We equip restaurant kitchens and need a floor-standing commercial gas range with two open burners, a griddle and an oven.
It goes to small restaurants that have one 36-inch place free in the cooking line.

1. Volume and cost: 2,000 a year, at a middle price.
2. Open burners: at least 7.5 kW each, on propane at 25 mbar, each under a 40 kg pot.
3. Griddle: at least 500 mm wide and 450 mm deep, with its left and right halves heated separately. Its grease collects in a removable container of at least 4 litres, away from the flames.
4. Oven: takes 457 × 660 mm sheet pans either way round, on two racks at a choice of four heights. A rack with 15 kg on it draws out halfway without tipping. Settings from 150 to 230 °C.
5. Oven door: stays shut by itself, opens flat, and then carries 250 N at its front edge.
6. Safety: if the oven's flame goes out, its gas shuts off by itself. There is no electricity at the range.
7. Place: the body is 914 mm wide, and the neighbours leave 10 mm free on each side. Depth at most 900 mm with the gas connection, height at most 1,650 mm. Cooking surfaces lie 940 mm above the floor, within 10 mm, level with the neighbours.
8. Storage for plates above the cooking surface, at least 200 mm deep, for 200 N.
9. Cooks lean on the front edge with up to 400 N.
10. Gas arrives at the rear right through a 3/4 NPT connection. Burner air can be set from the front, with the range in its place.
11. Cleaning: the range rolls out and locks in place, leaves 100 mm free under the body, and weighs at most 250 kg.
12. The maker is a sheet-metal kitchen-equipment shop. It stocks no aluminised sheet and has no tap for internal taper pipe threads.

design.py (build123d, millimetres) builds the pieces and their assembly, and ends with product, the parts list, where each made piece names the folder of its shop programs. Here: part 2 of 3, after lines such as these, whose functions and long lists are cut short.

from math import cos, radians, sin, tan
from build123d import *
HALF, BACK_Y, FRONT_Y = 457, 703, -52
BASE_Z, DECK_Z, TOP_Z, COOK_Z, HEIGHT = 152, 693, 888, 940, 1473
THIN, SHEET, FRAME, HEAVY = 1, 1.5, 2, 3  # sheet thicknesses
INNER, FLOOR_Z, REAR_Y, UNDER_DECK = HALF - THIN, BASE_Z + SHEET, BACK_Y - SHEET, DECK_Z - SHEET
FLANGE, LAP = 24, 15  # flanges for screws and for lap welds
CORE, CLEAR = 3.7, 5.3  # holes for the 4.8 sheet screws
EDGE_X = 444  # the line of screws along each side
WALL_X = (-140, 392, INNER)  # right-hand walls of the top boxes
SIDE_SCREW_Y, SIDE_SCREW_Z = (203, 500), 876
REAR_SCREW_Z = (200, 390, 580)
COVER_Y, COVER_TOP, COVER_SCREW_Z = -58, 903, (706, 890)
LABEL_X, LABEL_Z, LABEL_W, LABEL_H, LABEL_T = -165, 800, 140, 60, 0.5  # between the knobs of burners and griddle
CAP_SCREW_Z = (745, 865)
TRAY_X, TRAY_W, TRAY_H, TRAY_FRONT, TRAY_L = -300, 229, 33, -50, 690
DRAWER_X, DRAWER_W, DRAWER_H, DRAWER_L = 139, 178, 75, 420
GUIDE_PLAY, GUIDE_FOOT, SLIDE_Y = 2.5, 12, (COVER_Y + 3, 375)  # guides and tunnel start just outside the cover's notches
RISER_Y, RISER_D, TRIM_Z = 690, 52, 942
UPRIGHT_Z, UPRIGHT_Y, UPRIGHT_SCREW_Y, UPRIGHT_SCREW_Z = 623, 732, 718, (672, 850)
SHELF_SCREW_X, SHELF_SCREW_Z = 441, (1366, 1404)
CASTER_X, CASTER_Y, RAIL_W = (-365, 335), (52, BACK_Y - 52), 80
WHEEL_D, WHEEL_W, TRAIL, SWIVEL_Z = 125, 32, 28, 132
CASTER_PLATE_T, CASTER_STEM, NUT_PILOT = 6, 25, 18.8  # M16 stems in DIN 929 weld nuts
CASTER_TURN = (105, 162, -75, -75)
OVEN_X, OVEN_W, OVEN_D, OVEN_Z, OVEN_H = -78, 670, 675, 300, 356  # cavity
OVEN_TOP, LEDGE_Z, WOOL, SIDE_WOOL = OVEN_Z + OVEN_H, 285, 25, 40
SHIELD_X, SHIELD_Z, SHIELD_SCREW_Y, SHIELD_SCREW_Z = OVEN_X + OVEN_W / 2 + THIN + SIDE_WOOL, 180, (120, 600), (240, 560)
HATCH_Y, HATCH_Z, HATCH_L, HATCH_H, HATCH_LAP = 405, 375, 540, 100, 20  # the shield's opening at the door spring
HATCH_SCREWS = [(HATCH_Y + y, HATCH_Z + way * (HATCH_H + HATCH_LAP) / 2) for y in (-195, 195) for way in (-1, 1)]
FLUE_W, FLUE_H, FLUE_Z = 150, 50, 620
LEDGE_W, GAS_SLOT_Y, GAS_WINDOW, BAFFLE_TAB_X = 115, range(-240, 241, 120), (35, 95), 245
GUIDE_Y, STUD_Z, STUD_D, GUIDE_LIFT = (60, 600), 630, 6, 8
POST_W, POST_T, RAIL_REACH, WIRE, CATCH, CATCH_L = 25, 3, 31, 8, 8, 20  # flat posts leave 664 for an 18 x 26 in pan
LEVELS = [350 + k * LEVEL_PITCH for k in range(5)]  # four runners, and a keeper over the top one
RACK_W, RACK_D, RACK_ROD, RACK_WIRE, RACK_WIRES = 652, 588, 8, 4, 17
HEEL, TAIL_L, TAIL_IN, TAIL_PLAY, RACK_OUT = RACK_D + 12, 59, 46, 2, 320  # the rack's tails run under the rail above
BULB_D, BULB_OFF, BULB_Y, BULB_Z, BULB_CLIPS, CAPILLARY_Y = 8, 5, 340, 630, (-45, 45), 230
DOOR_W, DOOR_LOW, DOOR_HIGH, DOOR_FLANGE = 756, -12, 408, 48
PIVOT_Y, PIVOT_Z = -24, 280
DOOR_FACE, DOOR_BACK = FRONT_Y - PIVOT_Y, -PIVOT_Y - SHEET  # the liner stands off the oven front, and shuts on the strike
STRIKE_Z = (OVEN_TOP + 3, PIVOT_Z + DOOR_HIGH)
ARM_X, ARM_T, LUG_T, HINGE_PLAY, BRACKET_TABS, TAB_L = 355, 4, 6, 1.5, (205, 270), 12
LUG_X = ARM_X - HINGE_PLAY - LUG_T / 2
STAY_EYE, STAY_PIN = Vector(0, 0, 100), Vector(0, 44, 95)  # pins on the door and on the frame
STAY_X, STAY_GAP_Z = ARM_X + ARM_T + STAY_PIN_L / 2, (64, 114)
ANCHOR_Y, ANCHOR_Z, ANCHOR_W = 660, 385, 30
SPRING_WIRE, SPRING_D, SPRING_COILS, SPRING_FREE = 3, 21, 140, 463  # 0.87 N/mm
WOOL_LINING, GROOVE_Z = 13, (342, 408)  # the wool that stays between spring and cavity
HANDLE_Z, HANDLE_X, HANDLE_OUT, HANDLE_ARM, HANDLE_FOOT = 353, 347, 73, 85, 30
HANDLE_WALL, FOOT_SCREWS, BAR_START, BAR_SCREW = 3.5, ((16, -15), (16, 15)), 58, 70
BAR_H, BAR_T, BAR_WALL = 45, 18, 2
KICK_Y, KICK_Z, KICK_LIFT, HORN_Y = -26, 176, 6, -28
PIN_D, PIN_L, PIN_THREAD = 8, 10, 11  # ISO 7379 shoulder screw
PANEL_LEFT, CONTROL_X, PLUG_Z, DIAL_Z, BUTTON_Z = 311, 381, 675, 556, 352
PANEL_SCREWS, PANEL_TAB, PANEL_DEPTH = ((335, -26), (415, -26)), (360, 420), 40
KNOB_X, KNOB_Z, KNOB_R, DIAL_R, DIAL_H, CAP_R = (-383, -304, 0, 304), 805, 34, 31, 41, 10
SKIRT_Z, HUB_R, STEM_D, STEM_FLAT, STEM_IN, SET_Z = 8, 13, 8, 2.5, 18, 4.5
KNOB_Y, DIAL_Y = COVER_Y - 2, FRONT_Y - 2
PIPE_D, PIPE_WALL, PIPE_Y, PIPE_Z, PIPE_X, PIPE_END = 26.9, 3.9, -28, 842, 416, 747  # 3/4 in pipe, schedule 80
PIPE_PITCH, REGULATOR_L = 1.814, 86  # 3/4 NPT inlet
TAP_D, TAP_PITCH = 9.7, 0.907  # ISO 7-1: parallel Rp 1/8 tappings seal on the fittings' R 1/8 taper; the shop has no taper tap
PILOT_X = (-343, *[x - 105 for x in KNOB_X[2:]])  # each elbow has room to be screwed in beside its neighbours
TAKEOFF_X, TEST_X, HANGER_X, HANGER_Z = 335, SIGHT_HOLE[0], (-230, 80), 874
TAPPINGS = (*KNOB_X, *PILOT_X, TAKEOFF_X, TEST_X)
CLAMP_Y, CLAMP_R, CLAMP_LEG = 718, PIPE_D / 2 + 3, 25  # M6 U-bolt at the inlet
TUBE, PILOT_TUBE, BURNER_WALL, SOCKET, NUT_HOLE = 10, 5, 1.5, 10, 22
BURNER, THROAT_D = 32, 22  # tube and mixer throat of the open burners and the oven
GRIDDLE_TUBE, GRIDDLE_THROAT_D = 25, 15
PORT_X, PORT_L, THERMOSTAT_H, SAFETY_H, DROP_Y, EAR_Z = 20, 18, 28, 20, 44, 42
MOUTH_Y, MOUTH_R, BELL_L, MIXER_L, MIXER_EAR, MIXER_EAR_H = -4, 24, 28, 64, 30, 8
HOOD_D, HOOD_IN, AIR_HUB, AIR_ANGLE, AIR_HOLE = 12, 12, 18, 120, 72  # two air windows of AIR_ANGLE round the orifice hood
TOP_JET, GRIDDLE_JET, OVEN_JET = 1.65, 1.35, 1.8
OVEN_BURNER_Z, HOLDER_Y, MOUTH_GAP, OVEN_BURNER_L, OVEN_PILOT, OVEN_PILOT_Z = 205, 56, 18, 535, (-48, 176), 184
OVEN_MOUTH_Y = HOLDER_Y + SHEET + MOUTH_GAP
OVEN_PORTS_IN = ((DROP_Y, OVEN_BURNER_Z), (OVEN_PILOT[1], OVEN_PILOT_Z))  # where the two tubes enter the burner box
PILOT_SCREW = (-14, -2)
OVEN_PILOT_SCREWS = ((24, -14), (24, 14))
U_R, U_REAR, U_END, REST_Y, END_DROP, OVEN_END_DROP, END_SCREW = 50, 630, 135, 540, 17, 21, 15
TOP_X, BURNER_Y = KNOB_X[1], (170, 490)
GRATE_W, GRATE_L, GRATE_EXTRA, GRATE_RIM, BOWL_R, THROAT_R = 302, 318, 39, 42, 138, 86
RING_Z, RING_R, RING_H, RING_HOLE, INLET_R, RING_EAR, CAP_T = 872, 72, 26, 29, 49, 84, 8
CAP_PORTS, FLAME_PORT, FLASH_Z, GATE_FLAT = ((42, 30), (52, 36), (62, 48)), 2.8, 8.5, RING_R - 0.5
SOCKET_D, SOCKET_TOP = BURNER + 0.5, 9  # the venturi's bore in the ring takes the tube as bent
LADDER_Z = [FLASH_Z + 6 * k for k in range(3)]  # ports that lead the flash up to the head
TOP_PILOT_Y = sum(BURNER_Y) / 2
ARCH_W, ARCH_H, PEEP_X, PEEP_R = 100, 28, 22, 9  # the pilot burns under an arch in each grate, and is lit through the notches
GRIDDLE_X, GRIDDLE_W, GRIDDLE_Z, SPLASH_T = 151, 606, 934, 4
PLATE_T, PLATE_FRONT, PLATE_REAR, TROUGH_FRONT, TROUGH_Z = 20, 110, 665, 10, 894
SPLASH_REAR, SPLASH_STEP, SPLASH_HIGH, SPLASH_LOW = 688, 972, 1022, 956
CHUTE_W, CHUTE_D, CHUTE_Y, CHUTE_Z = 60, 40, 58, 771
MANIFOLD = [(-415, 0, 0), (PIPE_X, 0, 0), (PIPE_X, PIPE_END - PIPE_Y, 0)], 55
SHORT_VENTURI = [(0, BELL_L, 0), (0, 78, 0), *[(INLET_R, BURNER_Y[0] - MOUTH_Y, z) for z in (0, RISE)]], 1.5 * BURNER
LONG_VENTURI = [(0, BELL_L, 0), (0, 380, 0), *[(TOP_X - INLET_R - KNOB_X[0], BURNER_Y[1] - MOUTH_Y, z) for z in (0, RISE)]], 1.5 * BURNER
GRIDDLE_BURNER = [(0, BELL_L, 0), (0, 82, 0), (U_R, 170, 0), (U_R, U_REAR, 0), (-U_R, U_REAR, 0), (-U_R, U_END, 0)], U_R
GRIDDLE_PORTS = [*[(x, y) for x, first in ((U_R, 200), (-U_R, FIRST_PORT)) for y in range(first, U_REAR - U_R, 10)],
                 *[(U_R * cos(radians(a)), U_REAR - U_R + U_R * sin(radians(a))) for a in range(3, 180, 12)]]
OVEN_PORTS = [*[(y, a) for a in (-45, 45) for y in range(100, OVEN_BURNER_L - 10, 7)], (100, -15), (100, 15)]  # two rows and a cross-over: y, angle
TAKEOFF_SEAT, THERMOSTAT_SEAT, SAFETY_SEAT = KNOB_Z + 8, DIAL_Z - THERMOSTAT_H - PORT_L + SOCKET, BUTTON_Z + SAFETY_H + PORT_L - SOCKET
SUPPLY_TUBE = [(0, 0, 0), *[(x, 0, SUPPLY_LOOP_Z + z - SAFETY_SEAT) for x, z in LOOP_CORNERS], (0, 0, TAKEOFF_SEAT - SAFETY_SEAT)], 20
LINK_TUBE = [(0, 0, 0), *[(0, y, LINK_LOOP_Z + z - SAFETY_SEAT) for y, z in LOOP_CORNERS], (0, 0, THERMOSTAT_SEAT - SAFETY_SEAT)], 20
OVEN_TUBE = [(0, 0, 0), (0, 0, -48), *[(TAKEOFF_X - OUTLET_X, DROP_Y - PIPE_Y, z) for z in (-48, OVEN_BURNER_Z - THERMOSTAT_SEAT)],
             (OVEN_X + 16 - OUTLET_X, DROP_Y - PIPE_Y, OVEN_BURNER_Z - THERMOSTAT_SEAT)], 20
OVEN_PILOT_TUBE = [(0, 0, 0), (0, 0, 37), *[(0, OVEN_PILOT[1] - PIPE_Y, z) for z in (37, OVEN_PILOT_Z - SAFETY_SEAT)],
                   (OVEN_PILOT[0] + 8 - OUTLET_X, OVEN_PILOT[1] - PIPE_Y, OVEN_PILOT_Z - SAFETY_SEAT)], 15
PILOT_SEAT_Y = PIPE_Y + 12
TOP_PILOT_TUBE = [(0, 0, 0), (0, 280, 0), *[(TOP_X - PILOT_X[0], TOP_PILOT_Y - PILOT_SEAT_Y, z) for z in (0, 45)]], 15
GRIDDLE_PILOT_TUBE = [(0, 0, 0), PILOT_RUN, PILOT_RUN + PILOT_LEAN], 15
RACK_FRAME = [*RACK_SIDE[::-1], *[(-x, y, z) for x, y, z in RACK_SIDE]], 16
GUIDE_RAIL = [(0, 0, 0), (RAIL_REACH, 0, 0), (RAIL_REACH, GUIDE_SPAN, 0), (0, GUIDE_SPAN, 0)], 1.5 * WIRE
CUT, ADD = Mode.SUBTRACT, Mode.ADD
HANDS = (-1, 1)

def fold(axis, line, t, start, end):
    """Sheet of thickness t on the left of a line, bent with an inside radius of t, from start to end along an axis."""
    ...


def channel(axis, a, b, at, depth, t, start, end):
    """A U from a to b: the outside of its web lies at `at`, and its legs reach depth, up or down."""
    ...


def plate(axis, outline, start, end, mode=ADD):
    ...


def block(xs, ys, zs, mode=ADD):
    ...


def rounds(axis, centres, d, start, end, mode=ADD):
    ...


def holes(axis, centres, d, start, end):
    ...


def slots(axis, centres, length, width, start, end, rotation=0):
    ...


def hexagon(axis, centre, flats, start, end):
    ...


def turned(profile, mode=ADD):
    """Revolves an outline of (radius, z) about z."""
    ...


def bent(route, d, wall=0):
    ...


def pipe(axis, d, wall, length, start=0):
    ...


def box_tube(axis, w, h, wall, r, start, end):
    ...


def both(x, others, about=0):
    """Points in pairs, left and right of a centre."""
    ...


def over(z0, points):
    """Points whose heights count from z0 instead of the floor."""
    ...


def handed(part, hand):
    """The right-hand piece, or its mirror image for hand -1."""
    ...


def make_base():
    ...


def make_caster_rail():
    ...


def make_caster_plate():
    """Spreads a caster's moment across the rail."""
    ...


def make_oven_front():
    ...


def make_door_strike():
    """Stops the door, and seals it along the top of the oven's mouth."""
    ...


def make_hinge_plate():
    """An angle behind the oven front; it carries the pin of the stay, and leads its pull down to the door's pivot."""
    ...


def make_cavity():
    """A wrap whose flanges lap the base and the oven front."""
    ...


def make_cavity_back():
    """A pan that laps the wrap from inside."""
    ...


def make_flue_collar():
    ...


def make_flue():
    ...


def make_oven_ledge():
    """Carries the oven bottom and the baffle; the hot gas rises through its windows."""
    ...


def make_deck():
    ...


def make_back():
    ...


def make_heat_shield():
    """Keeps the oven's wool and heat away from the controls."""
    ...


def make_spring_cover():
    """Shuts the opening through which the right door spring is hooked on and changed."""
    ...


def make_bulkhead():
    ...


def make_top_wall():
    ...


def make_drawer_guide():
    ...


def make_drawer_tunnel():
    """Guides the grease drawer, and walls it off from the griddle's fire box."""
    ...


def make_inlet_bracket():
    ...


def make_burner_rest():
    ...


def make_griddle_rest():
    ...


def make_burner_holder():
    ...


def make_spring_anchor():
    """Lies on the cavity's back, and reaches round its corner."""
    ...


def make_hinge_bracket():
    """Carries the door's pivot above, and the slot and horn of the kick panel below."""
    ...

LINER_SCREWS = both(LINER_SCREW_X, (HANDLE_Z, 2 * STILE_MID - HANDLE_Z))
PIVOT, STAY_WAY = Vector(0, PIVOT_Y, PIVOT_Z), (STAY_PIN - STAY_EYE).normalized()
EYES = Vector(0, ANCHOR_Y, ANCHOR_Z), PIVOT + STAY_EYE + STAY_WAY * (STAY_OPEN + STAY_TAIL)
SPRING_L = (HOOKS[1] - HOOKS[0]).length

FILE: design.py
def make_door_spring():
    with BuildPart() as spring:
        pipe("z", SPRING_D, SPRING_WIRE, SPRING_L)
    return spring.part


def handle_form(inset=0):
    """The drafted outside of a handle end, or its inside; x runs toward the bar, z out from the door."""
    with BuildPart() as form:
        with BuildSketch():
            end = HANDLE_ARM + 4 + 2 * inset
            side = [(inset, 35.5 - inset), (38, 36 - inset), (end, 31 - 1.3 * inset)]
            with BuildLine():
                low = ThreePointArc(*[(x, -y) for x, y in side])
                Line(low @ 1, side[-1])
                high = ThreePointArc(*side[::-1])
                Line(high @ 1, low @ 0)
            make_face()
        extrude(amount=HANDLE_OUT - inset, taper=4)
        fillet(form.faces().sort_by(Axis.Z)[-1].edges().sort_by(Axis.X)[0], 26 - inset)
        flanks = form.faces().sort_by(Axis.Y)
        rims = [e for f in (flanks[0], flanks[-1]) for e in f.edges() if e.center().Z > 1 and e.center().X < HANDLE_ARM - 10]
        fillet(rims, 8 - inset)
    return form.part


def handle_gap():
    """The room for the fingers under the arm."""
    with BuildPart() as gap:
        with BuildSketch(Plane.XZ) as section:
            under = HANDLE_OUT - HANDLE_WALL - BAR_T - 1.5
            Polygon((HANDLE_FOOT, 0), (140, 0), (140, under), (HANDLE_FOOT + 3, under), align=None)
            fillet(section.vertices().group_by(Axis.Y)[-1].sort_by(Axis.X)[0], 16)
        extrude(amount=70, both=True)
    return gap.part


def make_handle_end(tapped=True):
    with BuildPart() as end:
        add(handle_form())
        with BuildPart(mode=CUT):
            add(handle_form(HANDLE_WALL))
            plate("y", [(HANDLE_FOOT - 2.5, 0), (HANDLE_FOOT + 0.5, 0), (HANDLE_FOOT + 2, HANDLE_OUT), (HANDLE_FOOT - 4, HANDLE_OUT)], -40, 40, CUT)
            with Locations(*FOOT_SCREWS):  # bosses
                Cone(4.2, 4.9, HANDLE_OUT, align=(Align.CENTER, Align.CENTER, Align.MIN), mode=CUT)
            with Locations((BAR_SCREW, 0, BAR_SEAT)):
                Cone(4.2, 5, BAR_T, align=(Align.CENTER, Align.CENTER, Align.MIN), mode=CUT)
        add(handle_gap(), mode=CUT)
        if tapped:
            holes("z", FOOT_SCREWS, 4, 0, 11)  # M4
            holes("z", [(BAR_SCREW, 0)], 4, BAR_SEAT, BAR_SEAT + 11)  # M4
    return end.part


BAR_SEAT, BAR_HALF = HANDLE_OUT - HANDLE_WALL - BAR_T + BAR_WALL - 0.3, HANDLE_X - BAR_START


def make_handle_bar():
    with BuildPart() as bar:
        box_tube("x", BAR_T, BAR_H, BAR_WALL, 4, -BAR_HALF, BAR_HALF)
        holes("y", both(HANDLE_X - BAR_SCREW, [0]), 11, -BAR_T, 0)
        holes("y", both(HANDLE_X - BAR_SCREW, [0]), 4.5, 0, BAR_T)
    return bar.part


# ======== Oven furniture
def make_oven_bottom():
    with BuildPart() as bottom:
        half, depth, drop = OVEN_W / 2 - 6, OVEN_D / 2 - 4, LEDGE_Z - OVEN_Z
        channel("y", -half, half, 0, drop, THIN, -depth + 2 * THIN, depth - 2 * THIN)
        channel("x", -depth, depth, 0, drop + 2, THIN, -half + 2 * THIN, half - 2 * THIN)
        slots("z", both(285, GAS_SLOT_Y), 100, 18, -THIN, 0, 90)
    return bottom.part


def make_baffle():
    """Lies loose on the ledges, free to grow; a tab on each side drops into a window."""
    with BuildPart() as baffle:
        rim = BAFFLE_TAB_X - 2 * THIN
        fold("y", [(rim, 0), (205, 0), (0, -28), (-205, 0), (-rim, 0)], THIN, -280, 280)
        fold("y", [(BAFFLE_TAB_X, -12), (BAFFLE_TAB_X, 0), (220, 0)], THIN, -46, 46)
        fold("y", [(-220, 0), (-BAFFLE_TAB_X, 0), (-BAFFLE_TAB_X, -12)], THIN, -46, 46)
    return baffle.part


def make_bent(route, d, wall=0):
    with BuildPart() as piece:
        bent(route, d, wall)
    return piece.part


def make_rod(axis, d, length):
    with BuildPart() as rod:
        rounds(axis, [(0, 0)], d, -length / 2, length / 2)
    return rod.part


def make_rack_frame(): return make_bent(RACK_FRAME, RACK_ROD)
def make_rack_bar(): return make_rod("x", RACK_ROD, RACK_W - RACK_ROD)
def make_rack_wire(): return make_rod("y", RACK_WIRE, RACK_D + 6)
def make_guide_rail(): return make_bent(GUIDE_RAIL, WIRE)


def make_rack_catch():
    """Its square face reaches below the middle of the rack's tail, which dips under it only when the front is lifted."""
    with BuildPart() as catch:
        Box(CATCH_L, CATCH, CATCH)
    return catch.part


def make_guide_post(lift=GUIDE_LIFT):
    """Hangs on a stud. The front post drops into its notch; the rear one, with no lift, can't rise under a drawn rack."""
    with BuildPart() as post:
        with BuildSketch(Plane.YZ):
            with Locations((0, 12)):
                RectangleRounded(POST_W, STUD_Z - LEVELS[0] + 24, 4, align=(Align.CENTER, Align.MAX))
            with Locations((-POST_W / 2, -0.5 - lift)):
                SlotCenterToCenter(POST_W, STUD_D + 1, mode=CUT)
            if lift:
                with Locations((0, -0.5 - lift / 2)):
                    SlotCenterToCenter(lift, STUD_D + 1, 90, mode=CUT)
        extrude(amount=POST_T / 2, both=True)
    return post.part


# ======== Gas train
def make_oven_tube(): return make_bent(OVEN_TUBE, TUBE, 1)
def make_oven_pilot_tube(): return make_bent(OVEN_PILOT_TUBE, PILOT_TUBE, 0.8)
def make_top_pilot_tube(): return make_bent(TOP_PILOT_TUBE, PILOT_TUBE, 0.8)
def make_griddle_pilot_tube(): return make_bent(GRIDDLE_PILOT_TUBE, PILOT_TUBE, 0.8)
def make_supply_tube(): return make_bent(SUPPLY_TUBE, TUBE, 1)
def make_link_tube(): return make_bent(LINK_TUBE, TUBE, 1)


def make_manifold():
    with BuildPart() as manifold:
        bent(MANIFOLD, PIPE_D, PIPE_WALL)
        holes("z", [(x, 0) for x in TAPPINGS], TAP_D, -PIPE_D, 0)
    return manifold.part


def make_manifold_plug():
    return make_rod("x", PIPE_D - 2, HEAVY)


def make_hanger():
    with BuildPart() as hanger:
        fold("z", [(26, -PIPE_Y), (0, -PIPE_Y), (0, -4)], HEAVY, -20, HANGER_Z - PIPE_Z + 9)
        holes("x", [(0, 0)], PIPE_D + 0.2, 0, HEAVY)
        holes("y", [(16, HANGER_Z - PIPE_Z)], CLEAR, 0, -PIPE_Y)
    return hanger.part

def make_pilot_bracket():
    with BuildPart() as bracket:
        fold("x", [(-12, 0), (12, 0), (12, END_DROP + 8)], SHEET, -22, 8)
        holes("y", [(0, END_DROP)], PILOT_TUBE + 0.5, 12 - SHEET, 12)
        holes("z", [PILOT_SCREW], CLEAR, 0, SHEET)
    return bracket.part

def mixer_passage(throat_d):
    """Bell, throat and diffuser, as (radius, z)."""
    throat = throat_d / 2
    return [(MOUTH_R, 0), (MOUTH_R - 0.3, 4), (throat + 2, BELL_L - 7), (throat + 0.4, BELL_L - 3), (throat, BELL_L + 2), (throat + 1.7, MIXER_L)]


def make_mixer(tube=BURNER, throat_d=THROAT_D, tapped=True):
    """The venturi of a burner; its diffuser is a spigot in the burner's tube."""
    with BuildPart() as mixer:
        bore = tube / 2 - BURNER_WALL
        turned([(0, 0), (MOUTH_R + 3, 0), (MOUTH_R + 2.8, 4.5), (tube / 2 + 0.2, BELL_L - 6), (tube / 2, BELL_L), (bore, BELL_L),
                (bore, BELL_L + 2.5), (bore - 0.5, MIXER_L), (0, MIXER_L)])
        with BuildSketch():
            SlotCenterToCenter(2 * MIXER_EAR, 10)
        extrude(amount=MIXER_EAR_H, taper=2)
        turned([(0, 0), *mixer_passage(throat_d), (0, MIXER_L)], CUT)
        if tapped:
            holes("z", both(MIXER_EAR, [0]), 4, 0, MIXER_EAR_H)  # M4
    return mixer.part


def make_griddle_mixer(): return make_mixer(GRIDDLE_TUBE, GRIDDLE_THROAT_D)


def air_windows(radius):
    with BuildSketch(mode=Mode.PRIVATE) as windows:
        Circle(radius)
        Circle(AIR_HUB / 2, mode=CUT)
        spoke = 2 * radius * tan(radians(90 - AIR_ANGLE / 2))
        for hand in HANDS:
            Polygon((0, 0), (hand * 2 * radius, -hand * spoke), (hand * 2 * radius, hand * spoke), align=None, mode=CUT)
    return windows.sketch


def make_mixer_face():
    """Centres the mixer on the orifice hood."""
    with BuildPart() as face:
        with BuildSketch():
            Circle(MOUTH_R + 3)
            SlotCenterToCenter(2 * MIXER_EAR, 10)
            add(air_windows(MOUTH_R), mode=CUT)
            Circle(HOOD_D / 2 + 0.15, mode=CUT)
            with Locations(*both(MIXER_EAR, [0])):
                Circle(2.2, mode=CUT)
        extrude(amount=-THIN)
    return face.part


def make_air_shutter():
    """Turns on the hood, from wide open, as it stands for propane, to half shut; one screw locks it."""
    with BuildPart() as shutter:
        with BuildSketch():
            swing = Edge.make_circle(MIXER_EAR, start_angle=0, end_angle=180 - AIR_ANGLE)
            Circle(MOUTH_R + 1)
            add(air_windows(MOUTH_R + 2), mode=CUT)
            SlotArc(swing, 11)
            SlotArc(swing, 4.4, mode=CUT)
            Circle(HOOD_D / 2 + 0.15, mode=CUT)
        extrude(amount=-THIN)
    return shutter.part


def make_short_venturi(): return make_bent(SHORT_VENTURI, BURNER, BURNER_WALL)
def make_long_venturi(): return make_bent(LONG_VENTURI, BURNER, BURNER_WALL)


def make_griddle_burner():
    with BuildPart() as burner:
        bent(GRIDDLE_BURNER, GRIDDLE_TUBE, BURNER_WALL)
        holes("z", GRIDDLE_PORTS, FLAME_PORT, 0, GRIDDLE_TUBE)
    return burner.part


def make_oven_burner():
    with BuildPart() as burner:
        pipe("y", BURNER, BURNER_WALL, OVEN_BURNER_L - BELL_L, BELL_L)
        with Locations(*[Location((0, y, 0), (0, angle, 0)) for y, angle in OVEN_PORTS]):
            Cylinder(FLAME_PORT / 2, BURNER, align=(Align.CENTER, Align.CENTER, Align.MIN), mode=CUT)
    return burner.part


def make_burner_end(tube=GRIDDLE_TUBE, drop=END_DROP):
    with BuildPart() as end:
        half = tube / 2 + 2.5
        fold("x", [(0, half), (0, -drop), (25, -drop)], SHEET, -half, half)
        holes("z", [(0, END_SCREW)], CLEAR, -drop, 0)
    return end.part


def make_oven_burner_end(): return make_burner_end(BURNER, OVEN_END_DROP)


def make_flash_tube():
    with BuildPart() as tube:
        pipe("y", 12, 1, BURNER_Y[1] - TOP_PILOT_Y - RING_R - 12)
    return tube.part


def make_burner_ring(machined=True):
    """An open ring channel with a socket for the venturi under it and one ear; the head closes it."""
    with BuildPart() as ring:
        top = RING_H if machined else RING_H + 2
        lean = top * tan(radians(2))
        turned([(RING_HOLE - 1, 0), (RING_R, 0), (RING_R - lean, top), (RING_R - 7 + lean, top), (RING_R - 7, 6),
                (RING_HOLE + 6, 6), (RING_HOLE + 6 - lean, top), (RING_HOLE - 1 + lean, top)])
        fillet(ring.edges().filter_by(GeomType.CIRCLE).group_by(Axis.Z)[1], 2)
        with BuildSketch(), Locations((0, -RING_EAR + 4)):
            SlotOverall(28, 20, 90)
        extrude(amount=6, taper=2)
        with Locations((INLET_R, 0, -8)):
            Cone(BURNER / 2 + 5.8, BURNER / 2 + 6.4, 16)
        if machined:
            holes("z", [(INLET_R, 0)], SOCKET_D, -16, SOCKET_TOP)
            holes("z", [(0, -RING_EAR)], 5.5, 0, 6)
            block((GATE_FLAT, RING_R), (-20, 20), (0, RING_H), CUT)
            holes("x", [(0, -8)], 5, INLET_R, RING_R)  # M5
            holes("y", [(0, z) for z in LADDER_Z], FLAME_PORT, INLET_R, RING_R)
    return ring.part


def make_burner_head(machined=True):
    with BuildPart() as head:
        seat, spigot = 0 if machined else -1.5, RING_HOLE - 1
        turned([(spigot - 6, -6), (spigot - 0.2, -6), (spigot, seat), (RING_R, seat), (RING_R - 0.2, CAP_T - 2), (RING_R - 2, CAP_T),
                (spigot - 4, CAP_T), (spigot - 5.6, CAP_T - 2)])
        if machined:
            for r, count in CAP_PORTS:
                with PolarLocations(r, count):
                    Cylinder(FLAME_PORT / 2, 3 * CAP_T, mode=CUT)
    return head.part


# ======== Grates and griddle
def pilot_edge(extra):
    """The edge of a grate that lies over the pilot."""
    return -GRATE_L / 2 if extra else GRATE_L / 2


def grate_hollow(extra=0):
    """The room under the rim, the air bowl and the fingers, and the arch over the pilot."""
    with BuildPart() as hollow:
        with BuildSketch(), Locations((0, extra / 2)):
            RectangleRounded(GRATE_W - 12, GRATE_L + extra - 12, 6)
        extrude(amount=GRATE_RIM - 7, taper=2)
        fillet(hollow.edges().group_by(Axis.Z)[-1], 3)
        turned([(0, 34), (36, 34), (THROAT_R - 10, 25), (THROAT_R - 2, 11), (THROAT_R + 3, 11), (BOWL_R, GRATE_RIM - 7),
                (BOWL_R, GRATE_RIM), (0, GRATE_RIM)], CUT)
        with BuildPart() as arch:
            with BuildSketch(), Locations((0, pilot_edge(extra))):
                RectangleRounded(ARCH_W, 28, 7)
            extrude(amount=ARCH_H, taper=2)
            fillet(arch.edges().group_by(Axis.Z)[-1], 4)
    return hollow.part


def make_grate(extra=0):
    """A rim with an air bowl and eight fingers; the rear grate is longer at the back."""
    height = COOK_Z - TOP_Z
    corner = Vector(GRATE_W / 2 - 8, GRATE_L / 2 - 8)
    roots = [(Vector(x * corner.X, y * corner.Y), 62 if x and y else 42) for x in (-1, 0, 1) for y in (-1, 0, 1) if x or y]
    with BuildPart() as grate:
        with BuildSketch(), Locations((0, extra / 2)):
            RectangleRounded(GRATE_W, GRATE_L + extra, 5)
        extrude(amount=GRATE_RIM, taper=1.5)
        fillet(grate.edges().group_by(Axis.Z)[-1], 2.5)
        turned([(0, 0), (THROAT_R - 1, 0), (THROAT_R, 18), (BOWL_R, GRATE_RIM), (0, GRATE_RIM)], CUT)
        with BuildPart() as fingers:
            with BuildSketch(Plane.XY.offset(8)):
                for root, tip in roots:
                    SlotArc(Edge.make_line(root.normalized() * tip, root), 11.5)
            extrude(amount=height - 8, taper=2)
            fillet(fingers.edges().group_by(Axis.Z)[-1], 2.5)
        add(grate_hollow(extra), mode=CUT)
        with Locations(*[(x, y, ARCH_H - 4) for x, y in both(PEEP_X, [pilot_edge(extra)])]):
            Cone(PEEP_R, PEEP_R + 1, height - ARCH_H, align=(Align.CENTER, Align.CENTER, Align.MIN), mode=CUT)
        with BuildSketch():  # lugs
            with Locations(*both(119, (-GRATE_L / 2 + 3, GRATE_L / 2 - 3 + extra))):
                Rectangle(14, 6)
        extrude(amount=5, dir=(0, 0, -1), taper=3)
    return grate.part


def make_griddle_plate():
    with BuildPart() as griddle:
        block((SPLASH_T - GRIDDLE_W / 2, GRIDDLE_W / 2 - SPLASH_T), (0, PLATE_REAR - PLATE_FRONT), (-PLATE_T, 0))
    return griddle.part


def make_griddle_lug():
    with BuildPart() as lug:
        block((-SPLASH_T / 2, SPLASH_T / 2), (-20, 20), (-36, 0))
    return lug.part


def make_side_splash():
    with BuildPart() as splash:
        with BuildSketch(Plane.YZ) as outline:
            Polygon(*over(TOP_Z, [(TROUGH_FRONT, TOP_Z), (SPLASH_REAR, TOP_Z), (SPLASH_REAR, SPLASH_HIGH), (TROUGH_FRONT, SPLASH_LOW)]), align=None)
            fillet(outline.vertices().group_by(Axis.X)[0].sort_by(Axis.Y)[-1], 8)
        extrude(amount=SPLASH_T / 2, both=True)
    return splash.part


def make_back_splash():
    with BuildPart() as splash:
        step, half = SPLASH_REAR - PLATE_REAR - HEAVY, GRIDDLE_W / 2 - SPLASH_T
        fold("x", over(GRIDDLE_Z, [(step, SPLASH_HIGH), (step, SPLASH_STEP), (0, SPLASH_STEP), (0, GRIDDLE_Z - 14)]), HEAVY, -half, half)
    return splash.part


def make_trough():
    with BuildPart() as trough:
        half, front = GRIDDLE_W / 2 - SPLASH_T, TROUGH_FRONT - CHUTE_Y
        fold("x", [(front, COOK_Z - 3 - TROUGH_Z), (front, 0), (PLATE_FRONT - CHUTE_Y, 0), (PLATE_FRONT - CHUTE_Y, GRIDDLE_Z - 6 - TROUGH_Z)],
             HEAVY, -half, half)
        with BuildSketch() as drain, Locations((DRAWER_X - GRIDDLE_X, 0)):
            RectangleRounded(CHUTE_W - 6, CHUTE_D - 6, 3)
        extrude(amount=HEAVY, mode=CUT)
    return trough.part


def make_chute():
    with BuildPart() as chute:
        box_tube("z", CHUTE_W, CHUTE_D, 2, 4, 0, TROUGH_Z - CHUTE_Z)
    return chute.part


# ======== Knobs: z points at the cook, y up
def knob_form():
    with BuildPart() as form:
        with BuildSketch(Plane.XZ):
            with BuildLine():
                Polyline((0, 19), (0, SKIRT_Z), (KNOB_R, SKIRT_Z), (KNOB_R - 0.5, 13))
                RadiusArc((KNOB_R - 0.5, 13), (0, 19), -100)
            make_face()
        revolve(axis=Axis.Z)
        for z, across, along in ((11, 10, 32), (22, 8, 29), (32, 6.5, 22), (38, 5, 13), (40, 3, 6)):
            with BuildSketch(Plane.XY.offset(z)):
                Ellipse(across, along)
        loft()
        plate("z", [(-2.5, KNOB_R + 1), (0, KNOB_R - 2), (2.5, KNOB_R + 1)], 12, 16, CUT)  # pointer notch
    return form.part


def dial_form():
    with BuildPart() as form:
        turned([(0, SKIRT_Z), (DIAL_R, SKIRT_Z), (DIAL_R - 0.5, 17), (22, 23), (14.5, DIAL_H - 1), (13.5, DIAL_H), (CAP_R + 0.2, DIAL_H),
                (CAP_R + 0.1, DIAL_H - THIN), (7.5, DIAL_H - THIN), (7, STEM_IN + 4), (0, STEM_IN + 4)])
        with PolarLocations(26.5, 7, -180, 270, endpoint=True), Locations(Location((0, 0, 20), (0, 35, 0))):
            Box(6, 1, 1.4, mode=CUT)  # temperature ticks
    return form.part


def hollow_with_hub(hollow, drilled):
    """Cores a knob from behind, and gives it a hub for the 8 mm D stem of a gas valve."""
    turned(hollow, CUT)
    turned([(0, 0), (HUB_R - 0.4, 0), (HUB_R, SKIRT_Z + 1), (0, SKIRT_Z + 1)])
    with BuildSketch() as bore:
        Circle(STEM_D / 2 + 0.23)
        with Locations((0, -STEM_FLAT - 0.23)):
            Rectangle(STEM_D, STEM_D, align=(Align.CENTER, Align.MAX), mode=CUT)
    extrude(bore.sketch, STEM_IN, taper=0.6, mode=CUT)
    if drilled:
        holes("y", [(0, SET_Z)], 5, -HUB_R, 0)  # M5


def make_knob(drilled=True):
    with BuildPart() as knob:
        add(knob_form())
        hollow_with_hub([(HUB_R, SKIRT_Z), (KNOB_R - 3, SKIRT_Z), (KNOB_R - 4, 10.5), (HUB_R + 0.4, 14.5)], drilled)
    return knob.part


def make_dial(drilled=True):
    with BuildPart() as dial:
        add(dial_form())
        hollow_with_hub([(HUB_R, SKIRT_Z), (DIAL_R - 3.5, SKIRT_Z), (DIAL_R - 4, 15), (19, 21), (15.5, 29), (HUB_R + 0.6, 29)], drilled)
    return dial.part


def make_dial_cap():
    return make_rod("z", 2 * CAP_R, THIN)


# ======== Bought gas fittings. Those in the manifold have their origin on the outlet's axis, under the tapping.
SHANK_Z = PIPE_Z - KNOB_Z - PIPE_D / 2


def shank():
    hexagon("z", (0, 0), 13, -6, SHANK_Z - 4)
    rounds("z", [(0, 0)], TAP_D, 0, SHANK_Z + 6)


def d_stem(tip, root):
    rounds("y", [(0, 0)], STEM_D, tip, root)
    block((-5, 5), (tip, tip + STEM_IN + 1), (-5, -STEM_FLAT), CUT)


def make_valve_body(jet):
    with BuildPart() as body:
        shank()
        rounds("y", [(0, 0)], 22, -22, 14)
        tip = MOUTH_Y + HOOD_IN - PIPE_Y
        rounds("y", [(0, 0)], HOOD_D, 14, tip)  # orifice hood
        holes("z", [(0, 0)], 6, 0, SHANK_Z + 6)
        for d, start, end in ((STEM_D + 0.1, -22, 0), (12.1, -16.1, 10.1), (6, 0, tip - 3), (jet, 0, tip)):
            holes("y", [(0, 0)], d, start, end)
        block((-1, 7), (-15, -11), (-1, 7), CUT)  # quarter-turn stop
    return body.part


def make_valve_plug():
    with BuildPart() as plug:
        rounds("y", [(0, 0)], 12, -10, 10)
        d_stem(KNOB_Y - STEM_IN - PIPE_Y, -10)
        holes("y", [(0, 0)], 6, -3.5, 10)
        holes("x", [(0, 0)], 6, 0, 6)
        block((0, 6.8), (-14.5, -11.5), (-1, 1))
    return plug.part


def make_pilot_valve():
    with BuildPart() as elbow:
        reach = PILOT_SEAT_Y + SOCKET - PIPE_Y
        shank()
        rounds("y", [(0, 0)], 13, -8, reach)
        hexagon("y", (0, 0), 12, reach - SOCKET, reach)
        holes("z", [(0, 0)], 3, 0, SHANK_Z + 6)
        holes("y", [(0, 0)], 3, -2, reach)
        holes("y", [(0, 0)], PILOT_TUBE, reach - SOCKET, reach)
    return elbow.part


def make_oven_takeoff():
    """A straight connector, which screws in beside the griddle valve."""
    with BuildPart() as connector:
        seat = TAKEOFF_SEAT - KNOB_Z
        hexagon("z", (0, 0), TUBE + 6, seat - SOCKET, SHANK_Z - 4)
        rounds("z", [(0, 0)], TAP_D, seat, SHANK_Z + 6)
        holes("z", [(0, 0)], 6, seat, SHANK_Z + 6)
        holes("z", [(0, 0)], TUBE, seat - SOCKET, seat)
    return connector.part


def make_u_bolt():
    return make_bent(([(-CLAMP_R, 0, -CLAMP_LEG), (-CLAMP_R, 0, CLAMP_R), (CLAMP_R, 0, CLAMP_R), (CLAMP_R, 0, -CLAMP_LEG)], CLAMP_R), 6)


def make_test_plug():
    with BuildPart() as plug:
        hexagon("z", (0, 0), 11, SHANK_Z - 10, SHANK_Z - 3)
        rounds("z", [(0, 0)], TAP_D, SHANK_Z - 3, SHANK_Z + 5)
    return plug.part


def make_regulator():
    with BuildPart() as regulator:
        half = REGULATOR_L / 2
        hexagon("y", (0, 0), 34, -half, half)
        turned([(0, 10), (20, 10), (36, 22), (36, 27), (14, 36), (11, 36), (11, 54), (0, 54)])
        holes("y", [(0, 0)], 16, -half, half)
        for start in (-half, half - 16):
            holes("y", [(0, 0)], PIPE_D, start, start + 16)  # 3/4 NPT
    return regulator.part


def control_ports(face, ports):
    """Mounting ears, and upright compression ports on the face at that height."""
    block((-9, 9), (-3, 0), (-EAR_Z - 8, EAR_Z + 8))
    holes("y", [(0, -EAR_Z), (0, EAR_Z)], CLEAR, -3, 0)
    low, socket = (face, face + PORT_L - SOCKET) if face > 0 else (face - PORT_L, face - PORT_L)
    for x, tube in ports:
        hexagon("z", (x, PIPE_Y), tube + 6, low, low + PORT_L)
        holes("z", [(x, PIPE_Y)], tube, socket, socket + SOCKET)


def make_thermostat():
    with BuildPart() as body:
        block((-30, 30), (-42, 0), (-THERMOSTAT_H, THERMOSTAT_H))
        control_ports(-THERMOSTAT_H, [(-PORT_X, TUBE), (PORT_X, TUBE)])
        holes("z", both(PORT_X, [PIPE_Y]), 7, -THERMOSTAT_H - PORT_L, 3)
        for x, y in ((-PORT_X, -26), (PORT_X, -10)):
            holes("y", [(x, 0)], 6, PIPE_Y, y + 4)
            holes("x", [(y, 0)], 7, min(x, 0), max(x, 0))
        holes("y", [(0, 0)], 20.1, -36.1, -5)
        holes("y", [(0, 0)], STEM_D + 0.1, -42, -30)
    return body.part


def make_thermostat_spindle():
    with BuildPart() as spindle:
        rounds("y", [(0, 0)], 20, -36, -18)
        plate("y", [(0, 0), (-12, 8), (-12, 12), (12, 12), (12, -12), (-12, -12), (-12, -8)], -31, -18, CUT)
        d_stem(DIAL_Y - STEM_IN, -32)
    return spindle.part


def make_bulb():
    """Sealed to the thermostat by its capillary; without its clips it passes the 10 mm holes on the way into the oven."""
    return make_rod("y", BULB_D, 150)


def make_bulb_clip():
    with BuildPart() as clip:
        rounds("y", [(0, 0)], 2 * BULB_OFF, -6, 6)
        block((BULB_D / 2, BULB_OFF), (-6, 6), (-19, 0))
        holes("y", [(0, 0)], BULB_D, -6, 6)
        holes("x", [(0, -12)], CLEAR, 0, BULB_OFF)
    return clip.part


BUTTON_TRAVEL = 7


def make_safety_valve():
    with BuildPart() as body:
        inlet = TAKEOFF_X - CONTROL_X
        block((inlet - 10, 30), (-40, 0), (-31, SAFETY_H))
        rounds("y", [(0, 0)], 24, -47, -40)
        control_ports(SAFETY_H, [(inlet, TUBE), (PORT_X, TUBE), (-PORT_X, PILOT_TUBE)])
        holes("z", [(inlet, PIPE_Y), (PORT_X, PIPE_Y)], 7, -4, SAFETY_H + PORT_L)
        holes("x", [(PIPE_Y, 0)], 6, inlet, PORT_X)
        holes("x", [(PIPE_Y, 14)], 3, -PORT_X, PORT_X)
        holes("z", [(-PORT_X, PIPE_Y)], 3.4, 12, SAFETY_H + PORT_L)
        holes("y", [(0, 0)], 16.1, -44, -12 + BUTTON_TRAVEL)
        holes("y", [(0, 0)], 14.1, -47, -44)
    return body.part


def make_safety_button():
    with BuildPart() as button:
        rounds("y", [(0, 0)], 16, -44, -12)
        rounds("y", [(0, 0)], 14, -60, -44)
        fillet(button.edges().sort_by(Axis.Y)[0], 2)
        holes("x", [(PIPE_Y - BUTTON_TRAVEL, 0)], 6, -8, 8)
    return button.part


def make_orifice_elbow():
    with BuildPart() as elbow:
        face, tip = HOLDER_Y - DROP_Y, OVEN_MOUTH_Y + HOOD_IN - DROP_Y
        block((-9, 9), (-9, face), (-9, 9))
        hexagon("x", (0, 0), 16, 9, 16 + SOCKET)
        rounds("y", [(0, 0)], HOOD_D, face, tip)  # M12 shank and orifice hood
        holes("x", [(0, 0)], TUBE, 16, 16 + SOCKET)
        holes("x", [(0, 0)], 7, -3, 16)
        holes("y", [(0, 0)], 6, 0, tip - 3)
        holes("y", [(0, 0)], OVEN_JET, 0, tip)
    return elbow.part


def make_oven_pilot():
    with BuildPart() as pilot:
        inlet = OVEN_PILOT_Z - FLOOR_Z
        block((-7, 32), (-22, 22), (0, 2))
        block((-7, -5), (-22, 22), (0, 45))
        block((-7, 7), (-8, 22), (43, 45))
        rounds("z", [(0, 0)], 10, inlet - 6, 72)
        rounds("z", [(0, 15)], 6, 25, 78)  # thermocouple
        hexagon("x", (0, inlet), 10, 0, 8 + SOCKET)
        holes("x", [(0, inlet)], PILOT_TUBE, 8, 8 + SOCKET)
        holes("x", [(0, inlet)], 3, 0, 8)
        holes("z", [(0, 0)], 3, inlet - 1.5, 72)
        holes("z", OVEN_PILOT_SCREWS, CLEAR, 0, 2)
    return pilot.part


def make_top_pilot():
    with BuildPart() as pilot:
        seat = TOP_PILOT_TUBE[0][-1][2] + KNOB_Z - RING_Z
        turned([(PILOT_TUBE / 2, seat - SOCKET), (5, seat - SOCKET), (5, 0), (15, 0), (15, 15.5), (6, 15.5), (6, 2), (1.5, 2), (1.5, seat),
                (PILOT_TUBE / 2, seat)])
        holes("y", [(0, FLASH_Z)], 12, -15, 15)
        holes("x", [(0, 5.5)], 6, -15, 15)  # air
    return pilot.part

def make_pilot_tip():
    with BuildPart() as tip:
        turned([(PILOT_TUBE / 2, -SOCKET), (4.5, -SOCKET), (4.5, 8), (3, 12), (1.5, 12), (1.5, 0), (PILOT_TUBE / 2, 0)])
    return tip.part

# ======== Other bought parts
def make_wool_side(hand=1):
    """It covers the whole wall; the stay and its spring lie in a groove in its outer face."""
    with BuildPart() as wool:
        rear, pin = OVEN_D + THIN + HEAVY, PIVOT_Z + STAY_PIN.Z
        block((0, SIDE_WOOL), (FLANGE, rear), (FLOOR_Z, OVEN_TOP + THIN))
        block((WOOL_LINING, SIDE_WOOL), (0, rear), GROOVE_Z, CUT)
        block((0, SIDE_WOOL), (0, PIVOT_Y + STAY_PIN.Y + 11), (pin - 155, pin + 131), CUT)  # hinge plate
        block((0, SIDE_WOOL), (ANCHOR_Y - 7, rear), GROOVE_Z, CUT)  # spring anchor
        holes("x", [(y, STUD_Z) for y in GUIDE_Y], 10, 0, 2)  # dents of the rivets
        if hand > 0:
            holes("x", OVEN_PORTS_IN, NUT_HOLE - 6, 0, SIDE_WOOL)
            holes("x", [(CAPILLARY_Y, BULB_Z), *[(BULB_Y + y, BULB_Z - 12) for y in BULB_CLIPS]], 10, 0, SIDE_WOOL)
            holes("x", HATCH_SCREWS, CLEAR, SIDE_WOOL - 12, SIDE_WOOL)  # pricked by the cover's screws
    return handed(wool.part.moved(Pos(0, 0, -FLOOR_Z)), hand)


def make_wool_top():
    with BuildPart() as wool:
        block((OVEN_X - SHIELD_X, SHIELD_X - OVEN_X), (FLANGE, OVEN_D + THIN), (0, WOOL))
    return wool.part


def make_wool_back():
    with BuildPart() as wool:
        block((0, SHIELD_X - OVEN_X), ((HEAVY - WOOL) / 2, (WOOL - HEAVY) / 2), (0, OVEN_TOP + THIN + WOOL - FLOOR_Z))  # squeezed by the anchor
        block((0, FLUE_W / 2), (-WOOL, WOOL), [FLUE_Z + way * FLUE_H / 2 - FLOOR_Z for way in HANDS], CUT)
    return wool.part


def make_wool_door():
    with BuildPart() as wool:
        block((-ARM_X + 46, ARM_X - 46), (DOOR_FACE + THIN, DOOR_BACK - THIN), (2 * THIN, DOOR_HIGH - 4))
    return wool.part


def make_caster_head():
    with BuildPart() as head:
        seat = BASE_Z - HEAVY - CASTER_PLATE_T - SWIVEL_Z
        turned([(0, 0), (28, 0), (28, seat - 5), (15, seat - 4), (15, seat), (8, seat), (8, seat + CASTER_STEM), (0, seat + CASTER_STEM)])  # M16 stem
        turned([(0, 0), (6, 0), (6, -5.2), (9, -5.2), (9, -8), (0, -8)])
    return head.part


def make_caster_fork(brake=False):
    """The wheel trails along +x."""
    with BuildPart() as fork:
        axle, gap = WHEEL_D / 2 - SWIVEL_Z, WHEEL_W / 2 + 3
        turned([(6.1, 0), (30, 0), (30, -5), (6.1, -5)])
        for y in (-gap - 3, gap):
            plate("y", [(-22, -1), (24, -1), (TRAIL + 12, -25), (TRAIL + 11, axle), (TRAIL - 10, axle - 4), (-8, -35)], y, y + 3)
            rounds("y", [(TRAIL, axle)], 22, y, y + 3)
        rounds("y", [(TRAIL, axle)], 10, -gap, gap)
        for y in (-gap - 9, gap + 3):
            hexagon("y", (TRAIL, axle), 14, y, y + 6)
        if brake:
            plate("y", [(TRAIL + x, axle + z) for x, z in ((44, 26), (40, 30), (6, 15), (-12, 4), (-38, -18), (-35, -22), (0, -13), (16, 0))],
                  gap + 3, gap + 5.5)
            for x, z in ((42, 27), (-36, -20)):
                block((TRAIL + x - 7, TRAIL + x + 7), (gap + 3, gap + 17), (axle + z - 1.2, axle + z + 1.2))
    return fork.part


def make_caster_wheel():
    with BuildPart() as wheel:
        with BuildSketch(Plane.XY) as section:
            r, w = WHEEL_D / 2, WHEEL_W / 2
            side = [(5.1, w + 2.5), (15, w + 2.5), (18, w - 5), (40, w - 5), (44, w), (r, w)]
            Polygon(*[(x, -y) for x, y in side], *side[::-1], align=None)
            fillet(section.vertices().group_by(Axis.X)[-1], 9)
        revolve(axis=Axis.Y)
    return wheel.part


def make_nut(d, flats, height):
    with BuildPart() as nut:
        hexagon("z", (0, 0), flats, 0, height)
        holes("z", [(0, 0)], d, 0, height)
    return nut.part


def make_weld_nut():
    with BuildPart() as nut:
        add(make_nut(16, 24, 13))
        pipe("z", NUT_PILOT - 0.1, 1.35, 1.2, -1.2)
    return nut.part


def make_guide_stud():
    """A shoulder rivet, set behind the oven's wall."""
    with BuildPart() as stud:
        neck = POST_T + 0.5
        turned([(0, -2 * THIN), (3.2, -2 * THIN), (3.2, -THIN), (2, -THIN), (2, 0), (STUD_D / 2, 0), (STUD_D / 2, neck),
                (5.5, neck), (5.5, neck + 1.2), (4.5, neck + 2), (0, neck + 2)])
    return stud.part


def make_pan_screw(d, length, head, high, point=0.6):
    with BuildPart() as screw:
        tip = 0.5 if point > 1 else d / 2 - point
        turned([(0, -length), (tip, -length), (d / 2, point - length), (d / 2, 0), (head / 2, 0), (head / 2, high / 2), (head / 3, high), (0, high)])
        with Locations((0, 0, high)):
            Box(head / 2, 1, high, mode=CUT)
            Box(1, head / 2, high, mode=CUT)
    return screw.part


def make_set_screw(d, length):
    with BuildPart() as screw:
        turned([(0, 0), (d / 2, 0), (d / 2, 0.5 - length), (d / 2 - 0.5, -length), (0, -length)])
    return screw.part


def make_shoulder_screw(length=PIN_L, thread=PIN_THREAD):
    with BuildPart() as screw:
        turned([(0, -thread), (3, -thread), (3, 0), (PIN_D / 2, 0), (PIN_D / 2, length), (6.5, length), (6.5, length + 5.5), (0, length + 5.5)])
        with BuildSketch(Plane.XY.offset(length + 5.5)):
            RegularPolygon(2, 6, major_radius=False)
        extrude(amount=-3.3, mode=CUT)
    return screw.part


def make_lighting_label():
    """The top burners have no flame guard; it tells the cook what to do when a pilot is out."""
    with BuildPart() as label:
        block((-LABEL_W / 2, LABEL_W / 2), (-LABEL_T, 0), (-LABEL_H / 2, LABEL_H / 2))
    return label.part


def make_hole_plug():
    with BuildPart() as plug:
        turned([(0, 2), (9, 1.6), (11, 0.6), (11, 0), (9.45, 0), (9.45, -1.1), (9.9, -1.2), (9, -7), (8, -7), (8, 0), (0, 0)])
    return plug.part


# ======== Places
X, Y, Z = Vector(1, 0, 0), Vector(0, 1, 0), Vector(0, 0, 1)


def aim(at, way, x_dir=None):
    """A place whose z axis points along way."""
    return Plane(at, x_dir=x_dir, z_dir=way).location


def turn(hand):
    return Rot(0, 0, 90 - 90 * hand)


DOOR, KICK = Pos(OVEN_X, PIVOT_Y, PIVOT_Z), Pos(OVEN_X, KICK_Y, KICK_Z)
TRAY, DRAWER = Pos(TRAY_X, TRAY_FRONT, DECK_Z), Pos(DRAWER_X, COVER_Y, DECK_Z)
CASTERS = [Pos(x, y, SWIVEL_Z) * Rot(0, 0, a) for (x, y), a in zip([(x, y) for y in CASTER_Y for x in CASTER_X], CASTER_TURN)]
WHEELS = [c * Pos(TRAIL, 0, WHEEL_D / 2 - SWIVEL_Z) for c in CASTERS]
KNOBS = [aim((x, KNOB_Y, KNOB_Z), -Y, X) for x in KNOB_X]
DIAL = aim((CONTROL_X, DIAL_Y, DIAL_Z), -Y, X)
RINGS = [Pos(TOP_X, y, RING_Z) * turn(-hand) for y, hand in zip(BURNER_Y, HANDS)]
MOUTHS = [*[Pos(x, MOUTH_Y, KNOB_Z) for x in KNOB_X], Pos(OVEN_X, OVEN_MOUTH_Y, OVEN_BURNER_Z)]
MIXERS = [m * aim((0, 0, 0), Y, lock) for m, lock in zip(MOUTHS, (-Z, -Z, -Z, -Z, Z))]  # each shutter's screw lies where a driver reaches it
FRONT_REST = Pos(0, MOUTH_Y + U_END - END_SCREW, KNOB_Z - END_DROP)
BURNER_ENDS = [*[m * Pos(-U_R, U_END, 0) * turn(-1) for m in MOUTHS[2:4]], MOUTHS[4] * Pos(0, OVEN_BURNER_L, 0)]
RACKS = [Pos(OVEN_X, OVEN_D - RACK_ROD / 2 - TAIL_L - HEEL, z + (WIRE + RACK_ROD) / 2) for z in LEVELS[:4:2]]
GUIDES = [Pos(OVEN_X - hand * (OVEN_W / 2 - POST_T), sum(GUIDE_Y) / 2, 0) * turn(hand) for hand in (1, -1)]
POST_X = [OVEN_X + hand * (OVEN_W - POST_T) / 2 for hand in HANDS]
CATCH_Y = OVEN_D - RACK_ROD - RACK_OUT - CATCH / 2
HANDLE_ENDS = [DOOR * aim((hand * HANDLE_X, DOOR_FACE, HANDLE_Z), -Y, X * -hand) for hand in HANDS]
SPRING_X = [X * (OVEN_X + hand * STAY_X) for hand in HANDS]
STAY_PINS = [aim(PIVOT + pin + X * (OVEN_X + hand * (ARM_X + ARM_T)), X * hand) for pin in (STAY_EYE, STAY_PIN) for hand in HANDS]
FLIPS = [Rot(0, 90 - 90 * hand, 0) for hand in HANDS]

# Sheet screws, by what they fix
SCREWS = {
    "left side": [aim((-HALF, y, SIDE_SCREW_Z), -X) for y in SIDE_SCREW_Y],
    "right side": [aim((HALF, y, SIDE_SCREW_Z), X) for y in SIDE_SCREW_Y],
    "caps": [aim((x, -2 * THIN, z), -Y) for x, z in both(EDGE_X, CAP_SCREW_Z)],
    "cover": [aim((x, COVER_Y, z), -Y) for x, z in both(EDGE_X, COVER_SCREW_Z)],
    "panel foot": [aim((x, y, BASE_Z - THIN), -Z) for x, y in PANEL_SCREWS],
    "controls": [aim((CONTROL_X, -3, z + way * EAR_Z), -Y) for z in (DIAL_Z, BUTTON_Z) for way in HANDS],
    "shield top": [aim((SHIELD_X + 14, y, UNDER_DECK - THIN), -Z) for y in SHIELD_SCREW_Y],
    "shield rear": [aim((SHIELD_X + 14, BACK_Y, z), Y) for z in SHIELD_SCREW_Z],
    "hangers": [aim((x + 16, -HEAVY, HANGER_Z), -Y) for x in HANGER_X],
    "rings": [ring * Pos(0, -RING_EAR, 6) for ring in RINGS],
    "griddle burners": [end * Pos(0, END_SCREW, SHEET - END_DROP) for end in BURNER_ENDS[:2]],
    "griddle pilots": [FRONT_REST * Pos(x + PILOT_SCREW[0], PILOT_SCREW[1], SHEET) for x in PILOT_X[1:]],
    "oven burner": [BURNER_ENDS[2] * Pos(0, END_SCREW, SHEET - OVEN_END_DROP)],
    "oven pilot": [Pos(OVEN_PILOT[0] + x, OVEN_PILOT[1] + y, FLOOR_Z + 2) for x, y in OVEN_PILOT_SCREWS],
    "bulb": [aim((OVEN_X + OVEN_W / 2 - 1, BULB_Y + y, BULB_Z - 12), -X) for y in BULB_CLIPS],
    "sides behind": [aim((x, BACK_Y + THIN, z), Y) for x, z in both(EDGE_X, REAR_SCREW_Z)],
    "left upright": [aim((-INNER, UPRIGHT_SCREW_Y, z), -X) for z in UPRIGHT_SCREW_Z],
    "right upright": [aim((INNER, UPRIGHT_SCREW_Y, z), X) for z in UPRIGHT_SCREW_Z],
    "shelf": [aim((x, RISER_Y - SHEET, z), -Y) for x, z in both(SHELF_SCREW_X, SHELF_SCREW_Z)],
    "liner": [DOOR * aim((x, DOOR_BACK, z), Y) for x, z in LINER_SCREWS],
    "spring cover": [aim((SHIELD_X + 2 * THIN, y, z), X) for y, z in HATCH_SCREWS],
}
SCREW_PLACES = [(job, place) for job, places in SCREWS.items() for place in places]

if __name__ == "__main__":
    def copies(piece, places):
        return [place * piece for place in places]

    assembly = Compound(children=[
        Pos(0, 0, BASE_Z) * make_base(),  # Base-1
        *copies(make_caster_rail(), [Pos(0, y, BASE_Z) * turn(-hand) for y, hand in zip(CASTER_Y, HANDS)]),  # Caster rail
        *copies(make_caster_plate(), [Pos(x, y, BASE_Z - HEAVY) for y in CASTER_Y for x in CASTER_X]),  # Caster plate
        *copies(make_weld_nut(), [Pos(x, y, FLOOR_Z) for y in CASTER_Y for x in CASTER_X]),  # Weld nut
        Pos(0, 0, FLOOR_Z) * make_oven_front(),  # Oven front-1
        Pos(OVEN_X, 0, STRIKE_Z[0]) * make_door_strike(),  # Door strike-1
        *copies(make_hinge_plate(), [Pos(OVEN_X, FRAME + THIN, PIVOT_Z + STAY_PIN.Z) * flip * Pos(X * (ARM_X + ARM_T)) for flip in FLIPS]),  # Hinge plate
        Pos(OVEN_X, 0, FLOOR_Z) * make_cavity(),  # Cavity-1
        Pos(OVEN_X, OVEN_D, FLOOR_Z) * make_cavity_back(),  # Cavity back-1
        *copies(make_oven_ledge(), [Pos(OVEN_X - hand * OVEN_W / 2, OVEN_D / 2, LEDGE_Z) * turn(hand) for hand in (1, -1)]),  # Oven ledge
        Pos(OVEN_X, OVEN_D + THIN, FLUE_Z) * make_flue_collar(),  # Flue collar-1
        Pos(OVEN_X, BACK_Y, FLUE_Z - 40) * make_flue(),  # Flue-1
        Pos(OVEN_X - OVEN_W / 2 - THIN, 0, FLOOR_Z) * make_wool_side(-1),  # Wool side-1
        Pos(OVEN_X + OVEN_W / 2 + THIN, 0, FLOOR_Z) * make_wool_side(),  # Wool control side-1
        *copies(make_wool_back(), [Pos(OVEN_X, OVEN_D + THIN + (WOOL + HEAVY) / 2, FLOOR_Z) * turn(hand) for hand in HANDS]),  # Wool back
        Pos(OVEN_X, 0, OVEN_TOP + THIN) * make_wool_top(),  # Wool top-1
        Pos(SHIELD_X, 0, SHIELD_Z) * make_heat_shield(),  # Heat shield-1
        Pos(SHIELD_X + THIN, HATCH_Y, HATCH_Z) * make_spring_cover(),  # Spring cover-1
        Pos(0, 0, DECK_Z) * make_deck(),  # Deck-1
        Pos(0, REAR_Y, BASE_Z) * make_back(),  # Back-1
        Pos(0, 0, DECK_Z) * make_bulkhead(),  # Bulkhead-1
        *copies(make_top_wall(), [Pos(x, BACK_Y / 2, DECK_Z) * turn(1 if x == -INNER else -1) for x in (-INNER, *WALL_X)]),  # Top wall
        *copies(make_drawer_guide(), [Pos(TRAY_X + hand * (TRAY_W / 2 + GUIDE_PLAY), sum(SLIDE_Y) / 2, DECK_Z) * turn(hand) for hand in HANDS]),  # Drawer guide
        Pos(DRAWER_X, 0, DECK_Z) * make_drawer_tunnel(),  # Drawer tunnel-1
        Pos(PIPE_X, BACK_Y, PIPE_Z - PIPE_D / 2) * make_inlet_bracket(),  # Inlet bracket-1
        Pos(TOP_X, TOP_PILOT_Y, RING_Z) * make_burner_rest(),  # Burner rest-1
        *copies(make_griddle_rest(), [FRONT_REST, Pos(0, REST_Y, KNOB_Z - GRIDDLE_TUBE / 2)]),  # Griddle rest
        Pos(OVEN_X, HOLDER_Y, FLOOR_Z) * make_burner_holder(),  # Burner holder-1
        *copies(make_spring_anchor(), [Pos(x + EYES[0]) * flip for x, flip in zip(SPRING_X, FLIPS)]),  # Spring anchor
        *copies(make_hinge_bracket(), [Pos(OVEN_X + hand * LUG_X, 0, PIVOT_Z) for hand in HANDS]),  # Hinge bracket
        *copies(make_caster_head(), CASTERS),  # Caster head

        *copies(make_caster_fork(True), CASTERS[:2]),  # Braked fork
